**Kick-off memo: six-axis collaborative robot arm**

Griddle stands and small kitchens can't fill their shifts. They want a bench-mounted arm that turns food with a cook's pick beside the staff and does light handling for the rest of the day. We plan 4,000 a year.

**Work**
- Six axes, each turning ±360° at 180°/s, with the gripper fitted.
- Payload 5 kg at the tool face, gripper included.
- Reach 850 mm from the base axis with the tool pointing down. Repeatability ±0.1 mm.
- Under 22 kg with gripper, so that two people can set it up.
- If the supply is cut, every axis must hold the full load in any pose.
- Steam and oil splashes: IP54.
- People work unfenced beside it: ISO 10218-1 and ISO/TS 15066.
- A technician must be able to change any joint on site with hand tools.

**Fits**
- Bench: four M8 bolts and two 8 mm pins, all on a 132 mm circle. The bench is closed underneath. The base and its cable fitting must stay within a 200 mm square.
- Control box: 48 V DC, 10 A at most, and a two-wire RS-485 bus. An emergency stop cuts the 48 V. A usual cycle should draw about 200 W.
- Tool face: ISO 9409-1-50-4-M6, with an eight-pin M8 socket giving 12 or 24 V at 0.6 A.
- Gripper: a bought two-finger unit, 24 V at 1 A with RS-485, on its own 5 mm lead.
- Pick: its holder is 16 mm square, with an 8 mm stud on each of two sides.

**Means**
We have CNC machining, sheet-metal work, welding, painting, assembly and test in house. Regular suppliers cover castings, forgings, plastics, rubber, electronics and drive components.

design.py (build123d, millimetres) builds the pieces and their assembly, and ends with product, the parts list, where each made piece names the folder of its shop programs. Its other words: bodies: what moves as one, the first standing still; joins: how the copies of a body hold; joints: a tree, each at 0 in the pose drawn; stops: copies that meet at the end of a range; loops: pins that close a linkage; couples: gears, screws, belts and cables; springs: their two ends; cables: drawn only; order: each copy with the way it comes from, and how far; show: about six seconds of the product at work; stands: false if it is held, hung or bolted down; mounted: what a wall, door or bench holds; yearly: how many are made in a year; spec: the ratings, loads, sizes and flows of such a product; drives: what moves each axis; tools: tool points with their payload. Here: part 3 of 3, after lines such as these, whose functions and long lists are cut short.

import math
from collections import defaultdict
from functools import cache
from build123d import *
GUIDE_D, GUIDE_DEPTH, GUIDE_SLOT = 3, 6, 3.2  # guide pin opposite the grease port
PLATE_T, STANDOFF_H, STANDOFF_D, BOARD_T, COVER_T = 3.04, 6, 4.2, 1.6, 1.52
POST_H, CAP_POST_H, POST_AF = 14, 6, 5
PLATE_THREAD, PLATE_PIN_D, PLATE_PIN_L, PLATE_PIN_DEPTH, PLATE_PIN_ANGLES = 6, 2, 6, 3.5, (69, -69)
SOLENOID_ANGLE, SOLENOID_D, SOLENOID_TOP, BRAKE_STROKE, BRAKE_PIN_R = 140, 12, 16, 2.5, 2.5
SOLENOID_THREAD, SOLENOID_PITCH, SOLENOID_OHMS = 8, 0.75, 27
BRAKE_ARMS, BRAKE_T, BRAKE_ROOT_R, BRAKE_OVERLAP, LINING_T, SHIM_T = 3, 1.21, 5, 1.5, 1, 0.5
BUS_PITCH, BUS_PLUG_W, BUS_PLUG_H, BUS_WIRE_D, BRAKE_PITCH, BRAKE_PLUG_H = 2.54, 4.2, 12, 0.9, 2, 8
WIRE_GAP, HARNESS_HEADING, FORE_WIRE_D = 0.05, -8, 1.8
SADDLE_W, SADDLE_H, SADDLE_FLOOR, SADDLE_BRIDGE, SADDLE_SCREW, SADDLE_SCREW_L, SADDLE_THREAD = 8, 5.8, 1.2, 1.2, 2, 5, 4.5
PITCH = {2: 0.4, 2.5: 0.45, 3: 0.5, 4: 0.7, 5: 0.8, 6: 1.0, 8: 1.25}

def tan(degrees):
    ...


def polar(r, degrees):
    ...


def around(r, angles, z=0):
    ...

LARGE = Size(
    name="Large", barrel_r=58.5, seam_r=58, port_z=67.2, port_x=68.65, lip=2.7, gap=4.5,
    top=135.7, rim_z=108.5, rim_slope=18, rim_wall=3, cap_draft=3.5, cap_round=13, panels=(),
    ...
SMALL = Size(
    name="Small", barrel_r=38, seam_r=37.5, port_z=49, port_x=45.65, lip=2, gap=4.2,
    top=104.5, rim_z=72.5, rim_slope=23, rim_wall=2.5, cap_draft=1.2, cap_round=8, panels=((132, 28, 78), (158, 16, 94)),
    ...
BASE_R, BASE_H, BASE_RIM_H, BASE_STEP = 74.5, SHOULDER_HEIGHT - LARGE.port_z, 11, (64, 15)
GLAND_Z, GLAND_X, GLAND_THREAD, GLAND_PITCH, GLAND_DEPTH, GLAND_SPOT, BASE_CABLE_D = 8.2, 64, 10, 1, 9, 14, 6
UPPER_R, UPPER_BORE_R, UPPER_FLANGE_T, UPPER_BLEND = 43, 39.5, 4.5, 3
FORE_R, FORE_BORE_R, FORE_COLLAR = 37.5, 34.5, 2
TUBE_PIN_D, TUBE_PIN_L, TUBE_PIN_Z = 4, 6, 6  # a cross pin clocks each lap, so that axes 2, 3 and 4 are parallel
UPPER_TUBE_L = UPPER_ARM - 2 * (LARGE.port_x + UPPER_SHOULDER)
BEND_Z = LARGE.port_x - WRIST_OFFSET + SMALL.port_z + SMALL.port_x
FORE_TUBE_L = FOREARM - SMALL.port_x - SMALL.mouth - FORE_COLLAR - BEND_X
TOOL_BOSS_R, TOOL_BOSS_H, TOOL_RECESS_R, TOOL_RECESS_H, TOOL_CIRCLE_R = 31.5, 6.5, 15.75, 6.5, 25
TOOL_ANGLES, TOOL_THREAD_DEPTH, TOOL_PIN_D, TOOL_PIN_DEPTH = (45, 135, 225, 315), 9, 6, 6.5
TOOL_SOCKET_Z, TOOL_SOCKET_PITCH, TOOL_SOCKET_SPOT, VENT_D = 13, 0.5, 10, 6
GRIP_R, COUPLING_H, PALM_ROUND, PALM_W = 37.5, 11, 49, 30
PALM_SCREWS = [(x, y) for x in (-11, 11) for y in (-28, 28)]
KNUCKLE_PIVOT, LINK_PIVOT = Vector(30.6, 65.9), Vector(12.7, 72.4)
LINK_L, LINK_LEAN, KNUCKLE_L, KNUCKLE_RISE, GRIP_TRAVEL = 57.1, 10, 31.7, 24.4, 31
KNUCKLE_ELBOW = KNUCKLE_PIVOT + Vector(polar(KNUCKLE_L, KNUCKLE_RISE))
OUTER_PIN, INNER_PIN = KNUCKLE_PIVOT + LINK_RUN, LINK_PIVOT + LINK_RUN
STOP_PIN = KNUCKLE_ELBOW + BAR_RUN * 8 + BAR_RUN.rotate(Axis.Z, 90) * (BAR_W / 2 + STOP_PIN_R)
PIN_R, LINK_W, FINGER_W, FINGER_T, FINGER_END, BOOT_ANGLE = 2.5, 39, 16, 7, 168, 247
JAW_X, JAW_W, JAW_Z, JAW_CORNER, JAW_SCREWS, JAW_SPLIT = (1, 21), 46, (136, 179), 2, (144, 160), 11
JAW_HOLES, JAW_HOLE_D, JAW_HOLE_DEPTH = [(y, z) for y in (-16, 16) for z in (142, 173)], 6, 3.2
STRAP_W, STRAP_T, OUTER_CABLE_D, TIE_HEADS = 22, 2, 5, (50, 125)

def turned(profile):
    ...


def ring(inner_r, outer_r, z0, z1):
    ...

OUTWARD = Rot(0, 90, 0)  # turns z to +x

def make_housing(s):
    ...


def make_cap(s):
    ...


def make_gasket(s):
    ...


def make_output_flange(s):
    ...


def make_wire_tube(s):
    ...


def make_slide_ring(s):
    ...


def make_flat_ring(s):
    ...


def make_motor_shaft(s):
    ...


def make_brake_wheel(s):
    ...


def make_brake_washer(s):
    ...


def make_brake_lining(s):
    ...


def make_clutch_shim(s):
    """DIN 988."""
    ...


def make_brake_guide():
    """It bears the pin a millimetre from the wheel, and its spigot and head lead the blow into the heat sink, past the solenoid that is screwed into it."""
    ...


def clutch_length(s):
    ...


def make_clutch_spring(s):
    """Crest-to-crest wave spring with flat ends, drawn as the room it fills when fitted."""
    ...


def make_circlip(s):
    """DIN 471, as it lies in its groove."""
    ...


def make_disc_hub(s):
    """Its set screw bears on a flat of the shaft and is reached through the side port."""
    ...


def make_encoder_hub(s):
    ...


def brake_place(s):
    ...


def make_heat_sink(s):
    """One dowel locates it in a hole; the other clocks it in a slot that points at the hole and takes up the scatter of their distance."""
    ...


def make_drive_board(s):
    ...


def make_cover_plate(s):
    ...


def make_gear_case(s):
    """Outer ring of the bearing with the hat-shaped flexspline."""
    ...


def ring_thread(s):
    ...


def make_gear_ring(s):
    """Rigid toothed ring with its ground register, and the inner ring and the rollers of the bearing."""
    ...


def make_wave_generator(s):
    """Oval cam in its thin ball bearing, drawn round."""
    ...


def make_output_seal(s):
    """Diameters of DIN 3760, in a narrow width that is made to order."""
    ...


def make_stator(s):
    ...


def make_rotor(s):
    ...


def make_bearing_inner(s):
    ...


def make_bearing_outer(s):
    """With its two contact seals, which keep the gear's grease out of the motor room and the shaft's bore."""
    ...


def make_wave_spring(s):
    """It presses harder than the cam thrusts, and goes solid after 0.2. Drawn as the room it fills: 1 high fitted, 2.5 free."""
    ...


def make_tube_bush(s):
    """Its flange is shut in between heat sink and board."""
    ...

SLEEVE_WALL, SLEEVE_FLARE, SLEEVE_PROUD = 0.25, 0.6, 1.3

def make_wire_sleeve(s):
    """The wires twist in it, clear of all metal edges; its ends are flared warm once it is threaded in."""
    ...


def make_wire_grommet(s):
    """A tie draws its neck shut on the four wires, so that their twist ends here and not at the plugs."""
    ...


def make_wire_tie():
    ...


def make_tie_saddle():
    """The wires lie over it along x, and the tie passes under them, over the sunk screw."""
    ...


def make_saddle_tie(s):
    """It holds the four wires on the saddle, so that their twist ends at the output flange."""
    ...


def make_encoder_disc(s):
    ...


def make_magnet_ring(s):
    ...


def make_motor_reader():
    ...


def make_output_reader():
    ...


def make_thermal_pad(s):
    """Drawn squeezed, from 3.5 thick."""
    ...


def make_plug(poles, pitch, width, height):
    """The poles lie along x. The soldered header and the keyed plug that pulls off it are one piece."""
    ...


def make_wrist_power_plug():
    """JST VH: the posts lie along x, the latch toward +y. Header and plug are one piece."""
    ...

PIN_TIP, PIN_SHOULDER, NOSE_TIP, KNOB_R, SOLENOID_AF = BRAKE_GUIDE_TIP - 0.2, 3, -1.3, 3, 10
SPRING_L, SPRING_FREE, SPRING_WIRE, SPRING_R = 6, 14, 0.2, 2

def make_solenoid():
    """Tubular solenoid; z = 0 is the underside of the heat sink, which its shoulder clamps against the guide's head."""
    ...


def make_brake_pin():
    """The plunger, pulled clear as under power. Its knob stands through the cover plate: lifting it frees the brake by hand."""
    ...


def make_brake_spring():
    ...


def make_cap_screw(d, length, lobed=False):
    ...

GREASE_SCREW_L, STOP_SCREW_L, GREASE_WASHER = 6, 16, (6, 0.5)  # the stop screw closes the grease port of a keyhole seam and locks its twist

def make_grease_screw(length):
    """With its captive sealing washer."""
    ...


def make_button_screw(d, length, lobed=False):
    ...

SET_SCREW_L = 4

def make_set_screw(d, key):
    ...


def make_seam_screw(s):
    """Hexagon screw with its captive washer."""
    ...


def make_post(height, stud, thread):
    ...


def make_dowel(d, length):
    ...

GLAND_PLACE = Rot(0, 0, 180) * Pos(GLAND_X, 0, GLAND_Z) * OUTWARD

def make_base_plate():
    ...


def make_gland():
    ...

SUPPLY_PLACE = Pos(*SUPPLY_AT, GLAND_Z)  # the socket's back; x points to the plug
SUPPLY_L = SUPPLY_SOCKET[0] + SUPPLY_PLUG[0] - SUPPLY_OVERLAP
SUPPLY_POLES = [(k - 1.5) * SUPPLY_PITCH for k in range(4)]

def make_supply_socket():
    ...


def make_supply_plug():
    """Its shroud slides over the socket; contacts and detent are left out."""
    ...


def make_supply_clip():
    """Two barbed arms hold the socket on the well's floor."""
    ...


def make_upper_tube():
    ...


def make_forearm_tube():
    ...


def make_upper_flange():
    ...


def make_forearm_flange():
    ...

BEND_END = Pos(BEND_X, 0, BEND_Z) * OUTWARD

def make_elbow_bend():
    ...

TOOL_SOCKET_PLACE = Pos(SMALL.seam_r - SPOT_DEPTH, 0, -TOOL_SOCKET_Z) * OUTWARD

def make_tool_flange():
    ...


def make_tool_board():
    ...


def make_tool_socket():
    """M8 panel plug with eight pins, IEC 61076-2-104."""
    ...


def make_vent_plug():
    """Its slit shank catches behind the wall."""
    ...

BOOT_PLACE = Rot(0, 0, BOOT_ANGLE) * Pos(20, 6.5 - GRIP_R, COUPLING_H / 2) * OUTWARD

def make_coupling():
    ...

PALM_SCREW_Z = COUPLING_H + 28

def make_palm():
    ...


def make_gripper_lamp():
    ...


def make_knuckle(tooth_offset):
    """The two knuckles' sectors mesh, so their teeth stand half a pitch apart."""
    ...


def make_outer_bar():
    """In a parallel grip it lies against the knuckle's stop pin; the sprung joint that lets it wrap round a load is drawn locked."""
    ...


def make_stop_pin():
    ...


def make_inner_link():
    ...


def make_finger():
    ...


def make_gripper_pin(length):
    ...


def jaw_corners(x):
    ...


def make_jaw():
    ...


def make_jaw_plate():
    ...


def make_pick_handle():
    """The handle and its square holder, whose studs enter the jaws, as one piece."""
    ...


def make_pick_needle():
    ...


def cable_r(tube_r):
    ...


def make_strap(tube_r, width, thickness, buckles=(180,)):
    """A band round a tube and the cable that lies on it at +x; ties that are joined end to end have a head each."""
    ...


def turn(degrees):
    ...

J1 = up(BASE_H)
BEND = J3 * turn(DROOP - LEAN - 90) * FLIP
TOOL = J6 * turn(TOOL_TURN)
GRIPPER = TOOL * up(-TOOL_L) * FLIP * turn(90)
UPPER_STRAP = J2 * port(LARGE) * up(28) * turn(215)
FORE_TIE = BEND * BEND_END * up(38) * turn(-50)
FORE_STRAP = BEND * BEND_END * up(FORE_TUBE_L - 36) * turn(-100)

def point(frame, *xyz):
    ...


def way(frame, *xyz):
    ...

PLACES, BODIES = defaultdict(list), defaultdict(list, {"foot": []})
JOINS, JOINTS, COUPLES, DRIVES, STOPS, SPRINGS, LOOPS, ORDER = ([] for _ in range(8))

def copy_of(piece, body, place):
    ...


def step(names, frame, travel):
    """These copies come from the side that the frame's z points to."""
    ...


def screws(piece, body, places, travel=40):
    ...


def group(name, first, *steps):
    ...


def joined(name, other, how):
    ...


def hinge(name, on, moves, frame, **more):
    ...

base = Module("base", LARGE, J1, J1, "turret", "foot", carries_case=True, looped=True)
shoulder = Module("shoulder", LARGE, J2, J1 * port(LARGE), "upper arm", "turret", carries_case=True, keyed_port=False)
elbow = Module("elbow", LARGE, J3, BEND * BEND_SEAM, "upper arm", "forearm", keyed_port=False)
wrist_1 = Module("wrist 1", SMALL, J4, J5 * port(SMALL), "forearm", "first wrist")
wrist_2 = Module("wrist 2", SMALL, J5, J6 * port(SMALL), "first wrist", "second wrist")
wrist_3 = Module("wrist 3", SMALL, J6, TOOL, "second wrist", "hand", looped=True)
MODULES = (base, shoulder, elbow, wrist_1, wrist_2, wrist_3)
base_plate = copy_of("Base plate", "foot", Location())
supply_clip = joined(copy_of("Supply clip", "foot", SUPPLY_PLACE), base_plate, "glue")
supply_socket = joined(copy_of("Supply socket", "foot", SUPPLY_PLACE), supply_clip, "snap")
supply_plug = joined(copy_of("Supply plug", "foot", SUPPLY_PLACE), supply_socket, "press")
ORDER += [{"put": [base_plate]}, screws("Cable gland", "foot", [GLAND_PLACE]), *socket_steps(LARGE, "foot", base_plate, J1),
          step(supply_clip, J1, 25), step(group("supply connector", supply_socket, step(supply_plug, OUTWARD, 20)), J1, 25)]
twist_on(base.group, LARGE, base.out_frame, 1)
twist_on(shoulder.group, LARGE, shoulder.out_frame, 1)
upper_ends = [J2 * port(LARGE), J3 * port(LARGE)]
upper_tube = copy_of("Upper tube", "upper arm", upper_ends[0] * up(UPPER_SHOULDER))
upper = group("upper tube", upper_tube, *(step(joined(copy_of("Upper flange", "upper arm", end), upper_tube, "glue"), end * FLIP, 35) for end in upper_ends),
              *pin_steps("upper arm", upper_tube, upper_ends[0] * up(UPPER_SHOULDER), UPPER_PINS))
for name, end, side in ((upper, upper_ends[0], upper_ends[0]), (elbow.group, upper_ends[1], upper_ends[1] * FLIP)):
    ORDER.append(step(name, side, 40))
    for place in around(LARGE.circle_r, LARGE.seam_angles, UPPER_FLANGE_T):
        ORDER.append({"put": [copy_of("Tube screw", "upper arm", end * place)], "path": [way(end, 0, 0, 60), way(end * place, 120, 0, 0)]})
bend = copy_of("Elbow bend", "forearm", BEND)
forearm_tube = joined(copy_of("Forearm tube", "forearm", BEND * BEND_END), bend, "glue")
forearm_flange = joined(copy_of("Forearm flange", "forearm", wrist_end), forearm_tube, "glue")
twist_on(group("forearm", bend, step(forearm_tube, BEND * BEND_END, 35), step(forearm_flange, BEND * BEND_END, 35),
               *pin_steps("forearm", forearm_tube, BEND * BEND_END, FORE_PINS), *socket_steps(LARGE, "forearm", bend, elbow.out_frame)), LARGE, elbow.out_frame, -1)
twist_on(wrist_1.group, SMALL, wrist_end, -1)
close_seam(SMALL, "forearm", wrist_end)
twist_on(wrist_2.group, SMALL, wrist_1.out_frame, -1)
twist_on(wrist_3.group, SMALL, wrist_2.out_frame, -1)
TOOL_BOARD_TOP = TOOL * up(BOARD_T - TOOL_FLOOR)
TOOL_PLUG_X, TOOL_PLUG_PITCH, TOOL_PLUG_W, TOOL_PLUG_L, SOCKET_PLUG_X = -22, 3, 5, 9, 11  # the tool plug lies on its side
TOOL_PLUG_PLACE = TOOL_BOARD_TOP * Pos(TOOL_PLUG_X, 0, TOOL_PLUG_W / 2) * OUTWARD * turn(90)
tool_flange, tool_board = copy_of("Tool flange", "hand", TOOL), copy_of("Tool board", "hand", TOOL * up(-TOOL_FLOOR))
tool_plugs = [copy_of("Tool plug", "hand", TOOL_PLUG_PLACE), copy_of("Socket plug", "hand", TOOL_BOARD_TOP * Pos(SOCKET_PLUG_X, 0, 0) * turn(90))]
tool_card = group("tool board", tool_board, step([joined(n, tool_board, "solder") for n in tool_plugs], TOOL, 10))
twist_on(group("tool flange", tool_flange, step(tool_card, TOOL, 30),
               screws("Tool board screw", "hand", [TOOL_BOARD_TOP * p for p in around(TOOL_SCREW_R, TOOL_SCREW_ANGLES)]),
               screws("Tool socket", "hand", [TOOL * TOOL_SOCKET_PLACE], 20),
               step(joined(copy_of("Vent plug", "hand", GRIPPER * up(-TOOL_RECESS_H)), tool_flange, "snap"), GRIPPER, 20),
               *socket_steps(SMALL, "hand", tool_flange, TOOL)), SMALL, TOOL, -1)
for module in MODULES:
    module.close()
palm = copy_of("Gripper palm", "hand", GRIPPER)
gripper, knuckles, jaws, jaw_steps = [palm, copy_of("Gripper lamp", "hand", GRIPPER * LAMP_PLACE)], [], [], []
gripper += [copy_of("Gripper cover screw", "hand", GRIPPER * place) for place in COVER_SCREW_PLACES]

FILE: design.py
for side, frame, piece in (("rear", GRIPPER, "Gripper knuckle"), ("front", GRIPPER * turn(180), "Gripper mating knuckle")):
    knuckle, link, finger = (f"{side} {name}" for name in ("knuckle", "link", "finger"))
    knuckle_pivot, link_pivot, knuckle_elbow, outer_pin, inner_pin, stop_pin = (
        frame * Pos(p.X, 0, p.Y) * Rot(-90, 0, 0) for p in (KNUCKLE_PIVOT, LINK_PIVOT, KNUCKLE_ELBOW, OUTER_PIN, INNER_PIN, STOP_PIN))
    knuckles.append(copy_of(piece, knuckle, frame))
    gripper += [knuckles[-1], copy_of("Gripper link", link, frame), copy_of("Gripper finger", finger, frame),
                copy_of("Gripper bar", knuckle, frame), copy_of("Gripper stop pin", knuckle, stop_pin),
                copy_of("Gripper short pin", "hand", knuckle_pivot), copy_of("Gripper short pin", knuckle, knuckle_elbow),
                copy_of("Gripper short pin", knuckle, outer_pin), copy_of("Gripper long pin", "hand", link_pivot), copy_of("Gripper long pin", finger, inner_pin)]
    hinge("grip" if side == "rear" else knuckle, "hand", knuckle, knuckle_pivot, range=[0, GRIP_TRAVEL])
    hinge(link, "hand", link, link_pivot)
    hinge(finger, link, finger, inner_pin)
    LOOPS.append({"between": [finger, knuckle], "at": point(outer_pin), "axis": way(outer_pin)})
    jaws.append(group(f"{side} jaw", copy_of("Jaw", finger, frame), step(copy_of("Jaw plate", finger, frame), frame * OUTWARD, 10),
                      screws("Jaw plate screw", finger, [frame * p for p in jaw_corners(JAW_X[1] - JAW_HOLE_DEPTH)], 25)))
    jaw_steps += [screws("Jaw screw", finger, [frame * Pos(JAW_X[1] + FINGER_T, 0, z) * OUTWARD for z in JAW_SCREWS], 25)]
COUPLES.append({"follows": "front knuckle", "drive": "grip", "ratio": 1, "between": knuckles[::-1]})
DRIVES.append({"joint": "grip", "by": [palm, knuckles[0]], "rated": 5, "peak": 10, "speed": 80, "brake": True})  # held by its self-locking gearing
pick = [copy_of("Pick handle", "hand", GRIPPER), copy_of("Pick needle", "hand", GRIPPER)]
held = group("pick", pick, step(jaws[0], GRIPPER * OUTWARD, 20), step(jaws[1], GRIPPER * turn(180) * OUTWARD, 20))
ORDER += [step(joined(copy_of("Tool dowel", "hand", GRIPPER * Pos(0, -TOOL_CIRCLE_R, -TOOL_PIN_DEPTH)), tool_flange, "press"), GRIPPER, 15),
          step(copy_of("Gripper coupling", "hand", GRIPPER), GRIPPER, 20),
          screws("Coupling screw", "hand", [GRIPPER * p for p in around(TOOL_CIRCLE_R, TOOL_ANGLES, COUPLING_H - 6.2)]),
          step(gripper, GRIPPER, 20), screws("Palm screw", "hand", [GRIPPER * Pos(x, y, PALM_SCREW_Z) for x, y in PALM_SCREWS], 55),
          step(held, GRIPPER, 80), *jaw_steps]
for piece, body, place, tube in (("Upper strap", "upper arm", UPPER_STRAP, upper_tube), ("Forearm strap", "forearm", FORE_STRAP, forearm_tube),
                                 ("Cable tie", "forearm", FORE_TIE, forearm_tube)):
    ORDER.append({"put": [joined(copy_of(piece, body, place), tube, "tie")], "in_place": "wound"})


# ================================================================ cables
def cable(d, colour, corners, radius=None):
    """A cable along straight runs between corners, which are rounded to a little over three diameters."""
    bodies, spots = [c[0] for c in corners], [Vector(c[1]) for c in corners]
    runs = [(b - a).normalized() for a, b in zip(spots, spots[1:])]
    through = [[bodies[0], spots[0], runs[0]]]
    for k in range(1, len(runs)):
        room = 0.49 * min((spots[k] - spots[j]).length * (2 if j in (0, len(runs)) else 1) for j in (k - 1, k + 1))
        lead = min(room, max((radius or 3.3 * d) * tan(runs[k - 1].get_angle(runs[k]) / 2), 2 * d))
        through += [[bodies[k], spots[k] - runs[k - 1] * lead, runs[k - 1]], [bodies[k], spots[k] + runs[k] * lead, runs[k]]]
    return {"d": d, "finish": f"{colour} plastic", "through": through + [[bodies[-1], spots[-1], runs[-1]]]}


def harness(s, route, wire_d=None):
    """Bus pair and power pair, side by side."""
    sizes, colours = 2 * [BUS_WIRE_D] + 2 * [wire_d or s.wire_d], ("white", "black", "black", "red")
    return [cable(d, colours[k], route(k, sum(sizes[:k]) + k * WIRE_GAP + (d - s.harness_w) / 2)) for k, d in enumerate(sizes)]


def on(body, frame, *points):
    return [(body, point(frame, *p)) for p in points]


def beside(corners, offset):
    """The corners of a run that lies so far to the left of this one, seen from +z."""
    spots = [Vector(c) for c in corners]
    lefts = [Vector(a.Y - b.Y, b.X - a.X).normalized() for a, b in zip(spots, spots[1:])]
    return [spot + (a + b) * (offset / (1 + a.dot(b))) for spot, a, b in zip(spots, [lefts[0], *lefts], [*lefts, lefts[-1]])]


def crossing(body, frame, y, length):
    """Half a turn of the harness along a tube, between two ports that face each other."""
    return on(body, frame, *((*polar(y, 90 + 60 * n), 30 + (length - 60) * n / 3) for n in range(4)))


def motor_leads(m):
    s, leads = m.s, []
    for k, colour in enumerate(("yellow", "green", "blue")):
        aside, apex = (1 - k) * 1.1 * s.lead_d, max(s.board_top + s.motor_plug_h + 3.4 * s.lead_d, s.cover_z + COVER_T + 1.5 * s.lead_d)
        xy, pole = (s.notch[0] + 1.6 * s.lead_d, aside), m.pole(s.motor_plug, (k - 1) * s.motor_pitch, s.motor_plug_h, apex)
        leads.append(cable(s.lead_d, colour, m.corners(*pole, *((x + aside, y + aside, apex) for x, y in s.lead_way), (*xy, apex), (*xy, s.stack[1] + s.end_turn))))
    for side, colour in ((-1, "black"), (1, "red")):
        xy, apex = point(brake_place(s), side, math.copysign(4.6, s.brake_plug_angle - SOLENOID_ANGLE), 0)[:2], s.cover_z - 2
        leads.append(cable(0.8, colour, m.corners(*m.pole(m.plug(s.brake_plug_angle), side * BRAKE_PITCH / 2, BRAKE_PLUG_H, apex), (*xy, apex), (*xy, s.plate_z + SOLENOID_TOP))))
    return leads


def hanging(d, finish, spots):
    """A cable that hangs in free curves through its points."""
    ways = [Vector(spots[min(k + 1, len(spots) - 1)][1]) - Vector(spots[max(k - 1, 0)][1]) for k in range(len(spots))]
    return {"d": d, "finish": finish, "through": [[*spot, along.normalized()][:3] for spot, along in zip(spots, ways)]}


def under(body, strap, tube_r, *levels):
    return [(body, point(strap, cable_r(tube_r), 0, z), way(strap, 0, 0, -1)) for z in levels]


SHEATH_END, SHEATH_CORES, CORE_TURNS = -LARGE.spigot_r, [(0, -1.4), (0, 1.4), (-1.15, 0), (1.15, 0)], [(-42, -33), (-40.5, -31), (-37, -27), (-34, -26)]
# service loops, from the output flange: reach beyond the saddle, then the corners
BASE_LOOP = [35, *((x, y, GLAND_Z - BASE_H) for x, y in ((-20, 36), (10, 38), (28, 24), (28, -10)))]
TOOL_LOOP = [20, (-14, -20, -10), (-24, -2, -9), (-17, 17, -9), (-4, 17, -11), (-4, 0, -14.5)]


def supply_core(k, _):
    """Core k from the end of the supply cable's sheath to its pole of the socket."""
    (y, z), (x0, x1), pole = SHEATH_CORES[k], CORE_TURNS[k], point(SUPPLY_PLACE, 0, SUPPLY_POLES[k], 0)
    return on("foot", Location(), (SHEATH_END, y, GLAND_Z + z), (x0, y, GLAND_Z + 1.4 * z), (x1, *pole[1:]), pole)


def coupler(*runs):
    """Points on the straight stretch of the gripper's lead in which its M12 plug and socket lie."""
    return [("upper arm", point(UPPER_STRAP, 55 + 0.6 * run, 0, 30 + 0.8 * run), way(UPPER_STRAP, -0.6, 0, -0.8)) for run in runs]


# boots, body and nuts of the M12 coupler: diameter, finish, start, end
COUPLER = [(9, "black rubber", 70, 0), (12, "nickel", 52, 7), *((14.5, "nickel", run + 11, run) for run in (9, 24, 39))]
CABLES = [
    hanging(BASE_CABLE_D, "grey plastic", on("foot", GLAND_PLACE, (0, 0, -GLAND_X - SHEATH_END), (0, 0, 34), (0, 0, 57), (GLAND_Z - BASE_CABLE_D / 2, -25, 105), (GLAND_Z - BASE_CABLE_D / 2, -90, 130))),
    *harness(LARGE, supply_core),
    *harness(LARGE, lambda k, y: base.through_loop(k, y, BASE_LOOP, point(J1.inverse() * SUPPLY_PLACE, SUPPLY_L, SUPPLY_POLES[k], 0))),
    *harness(LARGE, lambda k, y: base.through_port(k, y) + shoulder.through_tube(k, y)[::-1]),
    *harness(LARGE, lambda k, y: shoulder.through_port(k, y) + crossing("upper arm", upper_ends[0], y, UPPER_TUBE_L) + elbow.through_port(k, y)[::-1]),
    *harness(LARGE, lambda k, y: elbow.through_tube(k, y) + on("forearm", BEND, (0, y, BEND_Z / 2), (BEND_Z / 2, y, BEND_Z))
             + crossing("forearm", BEND * BEND_END, y, FORE_TUBE_L) + wrist_1.through_port(k, y)[::-1], FORE_WIRE_D),
    *harness(SMALL, lambda k, y: wrist_1.through_tube(k, y) + wrist_2.through_port(k, y)[::-1]),
    *harness(SMALL, lambda k, y: wrist_2.through_tube(k, y) + wrist_3.through_port(k, y)[::-1]),
    *harness(SMALL, lambda k, y: wrist_3.through_loop(k, y, TOOL_LOOP, point(TOOL.inverse() * TOOL_PLUG_PLACE, (k - 1.5) * TOOL_PLUG_PITCH, 0, TOOL_PLUG_L))),
    *(lead for module in MODULES for lead in motor_leads(module)),
    cable(1, "grey", on("hand", TOOL_BOARD_TOP, (SOCKET_PLUG_X, 0, 4.7), (SOCKET_PLUG_X, 0, 8.2), (SOCKET_PLUG_X + 7, 0, 8.2))
          + on("hand", TOOL * TOOL_SOCKET_PLACE, (0, 0, -11), (0, 0, -8))),
    # The gripper's lead hangs in two loops: 530 over the wrists, where a whole turn of one of them takes 507, and 455 over the elbow, where the
    # straight arm takes 432. While it is fitted, the controller stops the elbow 15 degrees past straight, and lets the three wrists share one turn each way.
    hanging(OUTER_CABLE_D, "black rubber", [
        ("hand", point(GRIPPER * BOOT_PLACE, 0, 0, 16), way(GRIPPER * BOOT_PLACE)),
        *on("hand", GRIPPER * BOOT_PLACE, (-10, 21, 40), (-40, 67, 33)), *on("second wrist", GRIPPER * BOOT_PLACE, (-130, 145, -2), (-135, 210, -2)),
        *on("forearm", FORE_STRAP, (184, -15, 80), (78, -8, 63)), *under("forearm", FORE_STRAP, FORE_R, 12, -12),
        *on("forearm", FORE_STRAP, (52, 22, -110)), *under("forearm", FORE_TIE, FORE_R, 0),
        *on("forearm", FORE_TIE, (37, -58, -82), (47, -114, -103)), *on("upper arm", UPPER_STRAP, (156, -88, 178), (138, -40, 142)),
        *coupler(78, 0), *under("upper arm", UPPER_STRAP, UPPER_R, 8, -4.5),
        *on("turret", Location(), (62, -66, 130), (15, -74, 62)), *on("foot", Location(), (-50, -85, 2.5), (-130, -50, 2.5), (-220, -10, 2.5))]),
    *(hanging(d, finish, coupler(*runs)) for d, finish, *runs in COUPLER),
]


# ================================================================ pieces
ALLOY, CASTING = "aluminium 6061-T6", "aluminium A356"
GREY, BLUE, BLACK, WHITE = "#85837f paint", "#9dc2d6 plastic", "#1b1b1d paint", "#ece8de plastic"


def made(name, material, finish, **more):
    return {name: {"folder": name.lower().replace(" ", "_"), "material": material, "finish": finish, **more}}


def thread(male, d, start, end, pitch=None):
    return {"male": male, "d": d, "pitch": pitch or PITCH[d], "from": list(start), "to": list(end)}


def bought(name, finish, material, grams, **more):
    return {"bought": name, "finish": finish, "material": material, "grams": grams, **more}


def module_pieces(s):
    gear = f"strain wave reducer, hat type, size {s.gear}, 100:1, with crossed roller bearing"
    motor = f"frameless synchronous motor {2 * s.stator_r:g} mm, 48 V, {s.torque_constant} Nm/A, {s.peak_amps} A peak"
    bearing = f"deep groove ball bearing {s.bearing[0]}-2RS, contact seals on both sides"
    ring_threads = [thread(False, s.screw, (*polar(s.ring_circle_r, a), s.gear_front), (*polar(s.ring_circle_r, a), s.gear_front + ring_thread(s))) for a in s.gear_angles]
    units = {
        "gear case": bought(gear, "steel", "steel", s.grams["case"]),
        "gear ring": bought(gear, "blackened steel", "steel", s.grams["ring"], threads=ring_threads),
        "wave generator": bought(gear, "steel", "steel", s.grams["cam"]),
        "stator": bought(motor, "copper", "electrical steel M270-35A", s.grams["stator"]),
        "rotor": bought(motor, "blackened steel", "steel", s.grams["rotor"]),
        "bearing inner ring": bought(bearing, "steel", "bearing steel 100Cr6", s.grams["inner"]),
        "bearing outer ring": bought(bearing, "steel", "bearing steel 100Cr6", s.grams["outer"]),
        "wave spring": bought(f"nested wave spring washer for bearing {s.bearing[0]}, free height 2.5, {s.preload} N fitted", "steel", "spring steel", 0.5, flexible=True),
        "output seal": bought(f"radial shaft seal {2 * s.ring_r:g} x {2 * s.gear_r:g} x {s.seal_w} NBR", "black rubber", "rubber NBR", s.gear),
        "clutch spring": bought(f"crest-to-crest wave spring for shaft {2 * s.hub_seat_r:g}, free length {s.clutch_free}, {s.clutch_force} N at {clutch_length(s):.1f}",
                                "steel", "stainless spring steel 301", round(s.clutch_force / 45)),
        "clutch shim": bought(f"shim ring DIN 988 {2 * s.hub_seat_r:g} x {2 * s.shim_r} x {SHIM_T}, thickness chosen at the slip test", "steel", "steel", round(s.shim_r / 13, 1)),
        "brake lining": bought(f"organic friction ring {2 * s.hub_seat_r:g} x {2 * s.brake_hub_r:g} x {LINING_T}, dry friction 0.35 to 0.45 on steel",
                               "#4a4038 plastic", "phenolic laminate", round(s.brake_hub_r / 22, 1)),
        "saddle tie": bought("cable tie 1.8 x 71", "black plastic", "PA6", 0.1, flexible=True),
        "circlip": bought(f"circlip DIN 471 {2 * s.hub_seat_r:g} x {s.circlip_t}", "blackened steel", "spring steel", round(s.circlip_r / 8, 1), flexible=True),
        "tube bush": bought(f"flanged polymer plain bearing {s.bush} inch", "#d9c98a plastic", "acetal (POM)", 0.4),
        "wire grommet": bought(f"sleeve grommet for a hole of {2 * s.grommet_r}", "black rubber", "rubber NBR", s.grommet_r / 10),
        "wire sleeve": bought(f"PTFE sleeving {2 * s.tube_bore_r:g} x {SLEEVE_WALL}", "white plastic", "PTFE", s.tube_bore_r / 2.5, flexible=True),
        "encoder disc": bought(f"reflective encoder disc {2 * s.disc_r} mm with index", "chrome", "stainless steel 304", s.disc_r / 5),
        "magnet ring": bought(f"absolute encoder magnet ring {2 * s.magnet_r} mm", "blackened steel", "steel", s.magnet_r / 3),
        "thermal pad": bought("self-adhesive thermal gap pad 3.5 mm", "#c9a3b0 plastic", "silicone", s.pad[2] / 6),
        "power plug": bought(f"{s.power_plug}, 2 poles, {s.plug_amps} A", "white plastic", "PA6", 1.5),
        "motor plug": bought(f"{s.motor_pitch} mm header with keyed crimp plug, 3 poles, {s.motor_plug_amps} A", "#e8e0c4 plastic", "PA6", 2),
        "seam screw": bought(f"hexagon screw M{s.screw}x{s.seam_screw_l} with captive washer, ISO 10644", "zinc steel", "steel", s.screw ** 3 / 32,
                             threads=[thread(True, s.screw, (0, 0, 0), (0, 0, s.washer[1] - s.seam_screw_l))]),
        "gear screw": {"bought": f"ISO4762 M{s.screw}x{s.gear_screw_l}"},
        "flange screw": {"bought": f"ISO4762 M{s.screw}x{s.ring_screw_l}"},
        "cam screw": {"bought": f"ISO4762 M{s.cam_screw}x{s.cam_screw_l}"},
        "heat sink screw": {"bought": f"{s.plate_screw_kind} M{s.plate_screw}x8"},
    }
    return {
        **made(f"{s.name} housing", CASTING, GREY),
        **made(f"{s.name} cap", "PP", BLUE),
        **made(f"{s.name} gasket", "foam", "black rubber"),
        **made(f"{s.name} output flange", "aluminium 7075-T6", "aluminium"),
        **made(f"{s.name} wire tube", "steel C45", "steel"),
        **made(f"{s.name} slide ring", "PTFE", "grey plastic", flexible=True),
        **made(f"{s.name} flat ring", "rubber NBR", "black rubber"),
        **made(f"{s.name} motor shaft", "steel C45", "steel"),
        **made(f"{s.name} brake wheel", "spring steel", "steel"),
        **made(f"{s.name} brake washer", "stainless steel 430", "stainless steel"),
        **made(f"{s.name} disc hub", ALLOY, "aluminium"),
        **made(f"{s.name} encoder hub", ALLOY, "black anodised aluminium"),
        **made(f"{s.name} heat sink", "aluminium 5052-H32", "aluminium"),
        **made(f"{s.name} drive board", "FR4", "green plastic"),
        **made(f"{s.name} cover plate", "aluminium 5052-H32", "aluminium"),
        **{f"{s.name} {name}": unit for name, unit in units.items()},
    }


def post(height, stud, depth):
    return bought(f"hexagon spacer M3x{height}, male-female", "nickel", "brass C360", height / 6,
                  threads=[thread(True, 3, (0, 0, 0), (0, 0, -stud)), thread(False, 3, (0, 0, height), (0, 0, height - depth))])


def lobed_screw(name, reach=6):
    return bought(name, "stainless steel", "stainless steel 304", 0.6, threads=[thread(True, 3, (0, 0, 0), (0, 0, -reach))])


BOARD_POST, CAP_POST = (POST_H, 6, 6), (CAP_POST_H, 6, 5)
SOLENOID = f"tubular pull solenoid 12 V, {SOLENOID_OHMS} ohm, 1 W holding, 0.5 N at {BRAKE_STROKE} mm, with cone-faced plunger and return spring, free length {SPRING_FREE}"
HAND = "two-finger gripper, 85 mm between its own pads, 24 V servo motor with self-locking worm"
PIECES = {
    **made("Base plate", ALLOY, "aluminium"),
    **module_pieces(LARGE),
    **made("Upper tube", ALLOY, "aluminium"),
    **made("Upper flange", ALLOY, "aluminium"),
    **made("Elbow bend", CASTING, GREY),
    **made("Forearm tube", ALLOY, "aluminium"),
    **made("Forearm flange", ALLOY, "aluminium"),
    **module_pieces(SMALL),
    **made("Brake guide", "alloy steel 42CrMo4", "blackened steel"),
    **made("Tool flange", ALLOY, "aluminium"),
    **made("Tool board", "FR4", "green plastic"),
    **made("Jaw", "acetal (POM)", WHITE),
    **made("Jaw plate", "acetal (POM)", WHITE),

    "Cable gland": bought("cable gland M10x1 with bend guard", "black plastic", "PA6", 6, threads=[thread(True, GLAND_THREAD, (0, 0, 0), (0, 0, -7), GLAND_PITCH)]),
    "Supply socket": bought("5.08 mm keyed wire-to-wire housing with crimp sockets, 4 poles, 13 A", "white plastic", "PA6", 4),
    "Supply plug": bought("5.08 mm keyed wire-to-wire housing with crimp pins, 4 poles, 13 A", "white plastic", "PA6", 4),
    "Supply clip": bought("self-adhesive snap clip for a flat connector, 21 wide", "black plastic", "PA6", 0.8),
    "Tie saddle": bought("screw-on cable tie saddle 8 x 8", "white plastic", "PA6", 0.3),
    "Saddle screw": {"bought": f"ISO4762 M{SADDLE_SCREW}x{SADDLE_SCREW_L}"},
    "Guide pin": {"bought": "ISO2338 3x8"},
    "Tube pin": {"bought": f"ISO2338 {TUBE_PIN_D}x{TUBE_PIN_L}", "finish": "stainless steel"},
    "Heat sink pin": {"bought": f"ISO2338 {PLATE_PIN_D}x{PLATE_PIN_L}"},
    "Grease screw": lobed_screw("hexalobular socket cap screw M3x6, T10, ISO 14579, with captive washer", GREASE_SCREW_L - GREASE_WASHER[1]),
    "Stop screw": bought(f"hexalobular socket cap screw M3x{STOP_SCREW_L}, T10, class 10.9, ISO 14579, with captive washer", "zinc steel", "steel", 1.4,
                         threads=[thread(True, 3, (0, 0, 0), (0, 0, GREASE_WASHER[1] - STOP_SCREW_L))]),
    "Tube screw": {"bought": "ISO4762 M4x12", "finish": "zinc steel"},
    "Cap screw": lobed_screw("hexalobular button head screw M3x6, T10"),
    "Set screw": {"bought": f"ISO4026 M3x{SET_SCREW_L}"},
    "Disc hub screw": {"bought": f"ISO4026 M2x{SET_SCREW_L}"},
    "Reader screw": {"bought": "ISO4762 M2.5x20", "finish": "blackened steel"},
    "Post standoff": {"bought": "STANDOFF M3x6"},
    "Reader standoff": {"bought": "STANDOFF M2.5x6"},
    "Board post": post(*BOARD_POST),
    "Cap post": post(*CAP_POST),
    "Solenoid": bought(SOLENOID, "zinc steel", "steel", 10, threads=[thread(True, SOLENOID_THREAD, (0, 0, PLATE_T), (0, 0, NOSE_TIP), SOLENOID_PITCH)]),
    "Brake pin": bought(SOLENOID, "steel", "hardened steel", 3.3),
    "Brake spring": bought(SOLENOID, "steel", "spring steel", 0.1),
    "Motor encoder reader": bought("reflective optical encoder read head with index, 3.3 V", "black plastic", "PBT-GF30", 0.4),
    "Output encoder reader": bought("absolute magnetic encoder read head 3.3 V", "#6b5040 plastic", "PBT-GF30", 5),
    "Bus plug": bought("2.54 mm header with keyed plug, 2 poles", "#4f9a35 plastic", "PA6", 1),
    "Brake plug": bought("2 mm header with keyed crimp plug, 2 poles", "white plastic", "PA6", 0.4),
    "Tool plug": bought(f"{TOOL_PLUG_PITCH} mm side-entry header with keyed crimp plug, 4 poles, 10 A", "white plastic", "PA6", 1.2),
    "Socket plug": bought("1.25 mm header with keyed crimp plug, 8 poles", "white plastic", "PA6", 0.4),
    "Tool board screw": {"bought": "ISO4762 M2.5x6"},
    "Tool socket": bought("M8 panel connector, 8 pins", "nickel", "brass C360", 6, threads=[thread(True, 8, (0, 0, 0), (0, 0, -8), TOOL_SOCKET_PITCH)]),
    "Vent plug": bought("snap-in vent plug 6 mm", "white plastic", "PA6", 0.3),
    "Tool dowel": {"bought": "ISO2338 6x12"},
    "Gripper coupling": bought("gripper coupling ISO 9409-1-50-4-M6 with lead", BLACK, ALLOY, 125,
                               threads=[thread(False, 5, (x, y, COUPLING_H), (x, y, COUPLING_H - 9.5)) for x, y in PALM_SCREWS]),
    "Coupling screw": {"bought": "ISO4762 M6x12"},
    "Palm screw": {"bought": "ISO4762 M5x35"},
    "Gripper palm": bought(HAND, BLACK, ALLOY, 490),
    "Gripper knuckle": bought(HAND, BLACK, ALLOY, 25),
    "Gripper mating knuckle": bought(HAND, BLACK, ALLOY, 25),
    "Gripper bar": bought(HAND, BLACK, ALLOY, 30),
    "Gripper stop pin": bought(HAND, "stainless steel", "stainless steel 420", 3),
    "Gripper cover screw": bought(HAND, "stainless steel", "stainless steel 304", 0.4),
    "Gripper lamp": bought(HAND, "#2f6bff plastic", "PC", 0.1),
    "Gripper link": bought(HAND, BLACK, ALLOY, 35),
    "Gripper finger": bought(HAND, BLACK, ALLOY, 25),
    "Gripper short pin": bought(HAND, "stainless steel", "stainless steel 420", 4),
    "Gripper long pin": bought(HAND, "stainless steel", "stainless steel 420", 6),
    "Jaw screw": {"bought": "ISO7380 M4x16", "finish": "stainless steel"},
    "Jaw plate screw": {"bought": "ISO4762 M3x16", "finish": "stainless steel"},
    "Pick handle": bought("takoyaki pick", WHITE, "PP", 20, prop=True),
    "Pick needle": bought("takoyaki pick", "blackened steel", "stainless steel 304", 10, prop=True),
    "Upper strap": bought("hook-and-loop strap 22 x 350", "black fabric", "fabric", 6),
    "Forearm strap": bought("hook-and-loop strap 22 x 300", "black fabric", "fabric", 5),
    "Wire tie": bought("cable tie 1.8 x 71", "black plastic", "PA6", 0.1, flexible=True),
    "Cable tie": bought("cable tie 4.6 wide, two joined end to end", "black plastic", "PA6", 2, flexible=True),
}


def copies(name, piece):
    return [place * piece for place in PLACES[name]]


if __name__ == "__main__":
    assembly = Compound(children=[
        *copies("Base plate", make_base_plate()),  # Base plate
        *copies("Upper tube", make_upper_tube()),  # Upper tube
        *copies("Upper flange", make_upper_flange()),  # Upper flange
        *copies("Elbow bend", make_elbow_bend()),  # Elbow bend
        *copies("Forearm tube", make_forearm_tube()),  # Forearm tube
        *copies("Forearm flange", make_forearm_flange()),  # Forearm flange
        *copies("Tool flange", make_tool_flange()),  # Tool flange
        *copies("Tool board", make_tool_board()),  # Tool board
        *copies("Brake guide", make_brake_guide()),  # Brake guide
        *copies("Jaw", make_jaw()),  # Jaw
        *copies("Jaw plate", make_jaw_plate()),  # Jaw plate
        *copies("Large housing", make_housing(LARGE)),  # Large housing
        *copies("Large cap", make_cap(LARGE)),  # Large cap
        *copies("Large gasket", make_gasket(LARGE)),  # Large gasket
        *copies("Large output flange", make_output_flange(LARGE)),  # Large output flange
        *copies("Large wire tube", make_wire_tube(LARGE)),  # Large wire tube
        *copies("Large slide ring", make_slide_ring(LARGE)),  # Large slide ring
        *copies("Large flat ring", make_flat_ring(LARGE)),  # Large flat ring
        *copies("Large motor shaft", make_motor_shaft(LARGE)),  # Large motor shaft
        *copies("Large brake wheel", make_brake_wheel(LARGE)),  # Large brake wheel
        *copies("Large brake washer", make_brake_washer(LARGE)),  # Large brake washer
        *copies("Large disc hub", make_disc_hub(LARGE)),  # Large disc hub
        *copies("Large encoder hub", make_encoder_hub(LARGE)),  # Large encoder hub
        *copies("Large heat sink", make_heat_sink(LARGE)),  # Large heat sink
        *copies("Large drive board", make_drive_board(LARGE)),  # Large drive board
        *copies("Large cover plate", make_cover_plate(LARGE)),  # Large cover plate
        *copies("Large gear case", make_gear_case(LARGE)),  # Large gear case
        *copies("Large gear ring", make_gear_ring(LARGE)),  # Large gear ring
        *copies("Large wave generator", make_wave_generator(LARGE)),  # Large wave generator
        *copies("Large stator", make_stator(LARGE)),  # Large stator
        *copies("Large rotor", make_rotor(LARGE)),  # Large rotor
        *copies("Large wave spring", make_wave_spring(LARGE)),  # Large wave spring
        *copies("Large output seal", make_output_seal(LARGE)),  # Large output seal
        *copies("Large tube bush", make_tube_bush(LARGE)),  # Large tube bush
        *copies("Large wire sleeve", make_wire_sleeve(LARGE)),  # Large wire sleeve
        *copies("Large encoder disc", make_encoder_disc(LARGE)),  # Large encoder disc
        *copies("Large magnet ring", make_magnet_ring(LARGE)),  # Large magnet ring
        *copies("Large thermal pad", make_thermal_pad(LARGE)),  # Large thermal pad
        *copies("Large seam screw", make_seam_screw(LARGE)),  # Large seam screw
        *copies("Large bearing inner ring", make_bearing_inner(LARGE)),  # Large bearing inner ring
        *copies("Large bearing outer ring", make_bearing_outer(LARGE)),  # Large bearing outer ring
        *copies("Large clutch spring", make_clutch_spring(LARGE)),  # Large clutch spring
        *copies("Large clutch shim", make_clutch_shim(LARGE)),  # Large clutch shim
        *copies("Large brake lining", make_brake_lining(LARGE)),  # Large brake lining
        *copies("Large saddle tie", make_saddle_tie(LARGE)),  # Large saddle tie
        *copies("Large circlip", make_circlip(LARGE)),  # Large circlip
        *copies("Large wire grommet", make_wire_grommet(LARGE)),  # Large wire grommet
        *copies("Large power plug", make_plug(2, LARGE.plug_pitch, LARGE.plug_w, LARGE.plug_h)),  # Large power plug
        *copies("Large motor plug", make_plug(3, LARGE.motor_pitch, LARGE.motor_plug_w, LARGE.motor_plug_h)),  # Large motor plug
        *copies("Large gear screw", make_cap_screw(LARGE.screw, LARGE.gear_screw_l)),  # Large gear screw
        *copies("Large flange screw", make_cap_screw(LARGE.screw, LARGE.ring_screw_l)),  # Large flange screw
        *copies("Large cam screw", make_cap_screw(LARGE.cam_screw, LARGE.cam_screw_l)),  # Large cam screw
        *copies("Large heat sink screw", make_button_screw(LARGE.plate_screw, 8)),  # Large heat sink screw
        *copies("Small housing", make_housing(SMALL)),  # Small housing
        *copies("Small cap", make_cap(SMALL)),  # Small cap
        *copies("Small gasket", make_gasket(SMALL)),  # Small gasket
        *copies("Small output flange", make_output_flange(SMALL)),  # Small output flange
        *copies("Small wire tube", make_wire_tube(SMALL)),  # Small wire tube
        *copies("Small slide ring", make_slide_ring(SMALL)),  # Small slide ring
        *copies("Small flat ring", make_flat_ring(SMALL)),  # Small flat ring
        *copies("Small motor shaft", make_motor_shaft(SMALL)),  # Small motor shaft
        *copies("Small brake wheel", make_brake_wheel(SMALL)),  # Small brake wheel
        *copies("Small brake washer", make_brake_washer(SMALL)),  # Small brake washer
        *copies("Small disc hub", make_disc_hub(SMALL)),  # Small disc hub
        *copies("Small encoder hub", make_encoder_hub(SMALL)),  # Small encoder hub
        *copies("Small heat sink", make_heat_sink(SMALL)),  # Small heat sink
        *copies("Small drive board", make_drive_board(SMALL)),  # Small drive board
        *copies("Small cover plate", make_cover_plate(SMALL)),  # Small cover plate
        *copies("Small gear case", make_gear_case(SMALL)),  # Small gear case
        *copies("Small gear ring", make_gear_ring(SMALL)),  # Small gear ring
        *copies("Small wave generator", make_wave_generator(SMALL)),  # Small wave generator
        *copies("Small stator", make_stator(SMALL)),  # Small stator
        *copies("Small rotor", make_rotor(SMALL)),  # Small rotor
        *copies("Small wave spring", make_wave_spring(SMALL)),  # Small wave spring
        *copies("Small output seal", make_output_seal(SMALL)),  # Small output seal
        *copies("Small tube bush", make_tube_bush(SMALL)),  # Small tube bush
        *copies("Small wire sleeve", make_wire_sleeve(SMALL)),  # Small wire sleeve
        *copies("Small encoder disc", make_encoder_disc(SMALL)),  # Small encoder disc
        *copies("Small magnet ring", make_magnet_ring(SMALL)),  # Small magnet ring
        *copies("Small thermal pad", make_thermal_pad(SMALL)),  # Small thermal pad
        *copies("Small seam screw", make_seam_screw(SMALL)),  # Small seam screw
        *copies("Small bearing inner ring", make_bearing_inner(SMALL)),  # Small bearing inner ring
        *copies("Small bearing outer ring", make_bearing_outer(SMALL)),  # Small bearing outer ring
        *copies("Small clutch spring", make_clutch_spring(SMALL)),  # Small clutch spring
        *copies("Small clutch shim", make_clutch_shim(SMALL)),  # Small clutch shim
        *copies("Small brake lining", make_brake_lining(SMALL)),  # Small brake lining
        *copies("Small saddle tie", make_saddle_tie(SMALL)),  # Small saddle tie
        *copies("Small circlip", make_circlip(SMALL)),  # Small circlip
        *copies("Small wire grommet", make_wire_grommet(SMALL)),  # Small wire grommet
        *copies("Small power plug", make_wrist_power_plug()),  # Small power plug
        *copies("Small motor plug", make_plug(3, SMALL.motor_pitch, SMALL.motor_plug_w, SMALL.motor_plug_h)),  # Small motor plug
        *copies("Small gear screw", make_cap_screw(SMALL.screw, SMALL.gear_screw_l)),  # Small gear screw
        *copies("Small flange screw", make_cap_screw(SMALL.screw, SMALL.ring_screw_l)),  # Small flange screw
        *copies("Small cam screw", make_cap_screw(SMALL.cam_screw, SMALL.cam_screw_l)),  # Small cam screw
        *copies("Small heat sink screw", make_cap_screw(SMALL.plate_screw, 8)),  # Small heat sink screw
        *copies("Cable gland", make_gland()),  # Cable gland
        *copies("Supply socket", make_supply_socket()),  # Supply socket
        *copies("Supply plug", make_supply_plug()),  # Supply plug
        *copies("Supply clip", make_supply_clip()),  # Supply clip
        *copies("Tie saddle", make_tie_saddle()),  # Tie saddle
        *copies("Saddle screw", make_cap_screw(SADDLE_SCREW, SADDLE_SCREW_L)),  # Saddle screw
        *copies("Guide pin", make_dowel(GUIDE_D, 8)),  # Guide pin
        *copies("Tube pin", make_dowel(TUBE_PIN_D, TUBE_PIN_L)),  # Tube pin
        *copies("Heat sink pin", make_dowel(PLATE_PIN_D, PLATE_PIN_L)),  # Heat sink pin
        *copies("Grease screw", make_grease_screw(GREASE_SCREW_L)),  # Grease screw
        *copies("Stop screw", make_grease_screw(STOP_SCREW_L)),  # Stop screw
        *copies("Tube screw", make_cap_screw(4, 12)),  # Tube screw
        *copies("Cap screw", make_button_screw(3, 6, lobed=True)),  # Cap screw
        *copies("Set screw", make_set_screw(3, 1.5)),  # Set screw
        *copies("Disc hub screw", make_set_screw(2, 0.9)),  # Disc hub screw
        *copies("Wire tie", make_wire_tie()),  # Wire tie
        *copies("Reader screw", make_cap_screw(2.5, 20)),  # Reader screw
        *copies("Post standoff", turned(ring(1.5, STANDOFF_D / 2, 0, STANDOFF_H))),  # Post standoff
        *copies("Reader standoff", turned(ring(1.25, STANDOFF_D / 2, 0, STANDOFF_H))),  # Reader standoff
        *copies("Board post", make_post(*BOARD_POST)),  # Board post
        *copies("Cap post", make_post(*CAP_POST)),  # Cap post
        *copies("Solenoid", make_solenoid()),  # Solenoid
        *copies("Brake pin", make_brake_pin()),  # Brake pin
        *copies("Brake spring", make_brake_spring()),  # Brake spring
        *copies("Motor encoder reader", make_motor_reader()),  # Motor encoder reader
        *copies("Output encoder reader", make_output_reader()),  # Output encoder reader
        *copies("Bus plug", make_plug(2, BUS_PITCH, BUS_PLUG_W, BUS_PLUG_H)),  # Bus plug
        *copies("Brake plug", make_plug(2, BRAKE_PITCH, 4.5, BRAKE_PLUG_H)),  # Brake plug
        *copies("Tool plug", make_plug(4, TOOL_PLUG_PITCH, TOOL_PLUG_W, TOOL_PLUG_L)),  # Tool plug
        *copies("Socket plug", make_plug(8, 1.25, 3.4, 4.7)),  # Socket plug
        *copies("Tool board screw", make_cap_screw(2.5, 6)),  # Tool board screw
        *copies("Tool socket", make_tool_socket()),  # Tool socket
        *copies("Vent plug", make_vent_plug()),  # Vent plug
        *copies("Tool dowel", make_dowel(TOOL_PIN_D, 12)),  # Tool dowel
        *copies("Gripper coupling", make_coupling()),  # Gripper coupling
        *copies("Coupling screw", make_cap_screw(6, 12)),  # Coupling screw
        *copies("Palm screw", make_cap_screw(5, 35)),  # Palm screw
        *copies("Gripper palm", make_palm()),  # Gripper palm
        *copies("Gripper knuckle", make_knuckle(0)),  # Gripper knuckle
        *copies("Gripper mating knuckle", make_knuckle(0.5)),  # Gripper mating knuckle
        *copies("Gripper bar", make_outer_bar()),  # Gripper bar
        *copies("Gripper stop pin", make_stop_pin()),  # Gripper stop pin
        *copies("Gripper cover screw", make_button_screw(2.5, 6)),  # Gripper cover screw
        *copies("Gripper lamp", make_gripper_lamp()),  # Gripper lamp
        *copies("Gripper link", make_inner_link()),  # Gripper link
        *copies("Gripper finger", make_finger()),  # Gripper finger
        *copies("Gripper short pin", make_gripper_pin(PALM_W)),  # Gripper short pin
        *copies("Gripper long pin", make_gripper_pin(LINK_W)),  # Gripper long pin
        *copies("Jaw screw", make_button_screw(4, 16)),  # Jaw screw
        *copies("Jaw plate screw", make_cap_screw(3, 16)),  # Jaw plate screw
        *copies("Pick handle", make_pick_handle()),  # Pick handle
        *copies("Pick needle", make_pick_needle()),  # Pick needle
        *copies("Upper strap", make_strap(UPPER_R, STRAP_W, STRAP_T)),  # Upper strap
        *copies("Forearm strap", make_strap(FORE_R, STRAP_W, STRAP_T)),  # Forearm strap
        *copies("Cable tie", make_strap(FORE_R, 4.6, 1.2, TIE_HEADS)),  # Cable tie
    ])

product = {
    "name": "Six-axis collaborative robot arm with two-finger gripper",
    "yearly": 4000,
    "pieces": PIECES,
    "bodies": dict(BODIES),
    "joins": JOINS,
    "joints": JOINTS,
    "stops": STOPS,
    "loops": LOOPS,
    "couples": COUPLES,
    "springs": SPRINGS,
    "drives": DRIVES,
    "tools": [{"on": tool_flange, "at": point(GRIPPER), "payload_kg": 5}],  # rated at the flange; the gripper is part of it
    # Rails
    #   48 V, 10 A, limited in the control box: from there, with the bus, by the base cable to the 13 A connector in the base's well;
    #     then red and black from board to board, in ETFE wire: AWG 14 with 16 A plugs as far as the elbow, and with 10 A plugs
    #     AWG 16 to wrist 1 and AWG 18 to the tool board.
    #     Each wrist board takes its share through a 5 A fuse, the tool board through 1 A.
    #     Braking energy goes back to the box's chopper (52 V), which lies on the arm's side of the contactors; each board has a suppressor.
    #   12 V, 0.6 A on each drive board, stepped down from 48 V: gate drivers and brake solenoid, through the stop switch.
    #   3.3 V, 0.15 A on each drive board, stepped down from 12 V: controller, RS-485 transceiver, current amplifiers, encoder readers.
    #   3.3 V, 0.02 A on the tool board, regulated from the socket's rail: controller and RS-485 transceiver.
    #   12 V or, at the controller's choice, 24 V, 0.6 A on the tool board, stepped down from 48 V: the M8 tool socket, by an eight-way flat lead.
    #   24 V, 1 A from the control box: the gripper, by its own outer cable, with its RS-485 pair.
    # Stop
    #   The pendant's two-channel button has the motors brake; after 0.5 s at most the box's two contactors open the 48 V rail and
    #   lay its 2 ohm braking resistor across the arm, which holds the rail under 25 V even while motors feed it 300 W. Two circuits on each
    #   board, the 12 V converter's enable (39 V) and the stop switch Q8 (28 V at the least), then each cut gate drivers and solenoid,
    #   whatever the controller does.
    # In each joint
    #   motor: three-phase bridge Q1 to Q6, motor plug J3, yellow, green and blue leads; 14 A peak in AWG 14 large, 4 A in AWG 22 small
    #   phase currents: four-terminal shunts R1 to R3, whose sense terminals have tracks of their own to the amplifiers U1 to U3, gain 20
    #   brake solenoid: switch Q7 with flyback diode, brake plug J5, red and black leads; 0.44 A for 0.1 s to pull, then 40% duty to hold
    #   motor encoder reader J6 and output encoder reader J7: soldered to the board before it is fitted;
    #     the magnet ring tells which turn the motor is in, and the motor's disc, from its index, the exact angle
    #   power and bus: white plug J1 and green plug J4 for the wire tube's harness, J2 and J8 for the port's; their pitches differ,
    "cables": CABLES,
    "order": ORDER,
    "show": [
        {"move": {"shoulder": -8, "elbow": -4, "wrist 1": -12}, "seconds": 0.7},
        {"move": {"base": 22, "shoulder": 4, "elbow": -18, "wrist 1": -14}, "seconds": 0.9},
        {"move": {"shoulder": 10, "elbow": -15, "wrist 1": -5}, "seconds": 0.6},
        {"move": {"wrist 2": 20, "wrist 3": 180}, "seconds": 1},
        {"move": {"wrist 2": -20, "wrist 3": -180}, "seconds": 2},
        {"move": {"base": -20, "shoulder": -12, "elbow": 0, "wrist 1": -12, "wrist 2": 0, "wrist 3": 0}, "seconds": 1.1},
        {"move": {"base": 0, "shoulder": 0, "wrist 1": 0}, "seconds": 0.8},
    ],
    "stands": False,
    "mounted": [base_plate],  # by four M8 bolts that belong to the bench
    "spec": {"grams": 19450, "volts": 48, "watts": 200, "ip": 54,
             "mates": [[base_plate, "PCD 132"], [tool_flange, "PCD 50"]]},
}
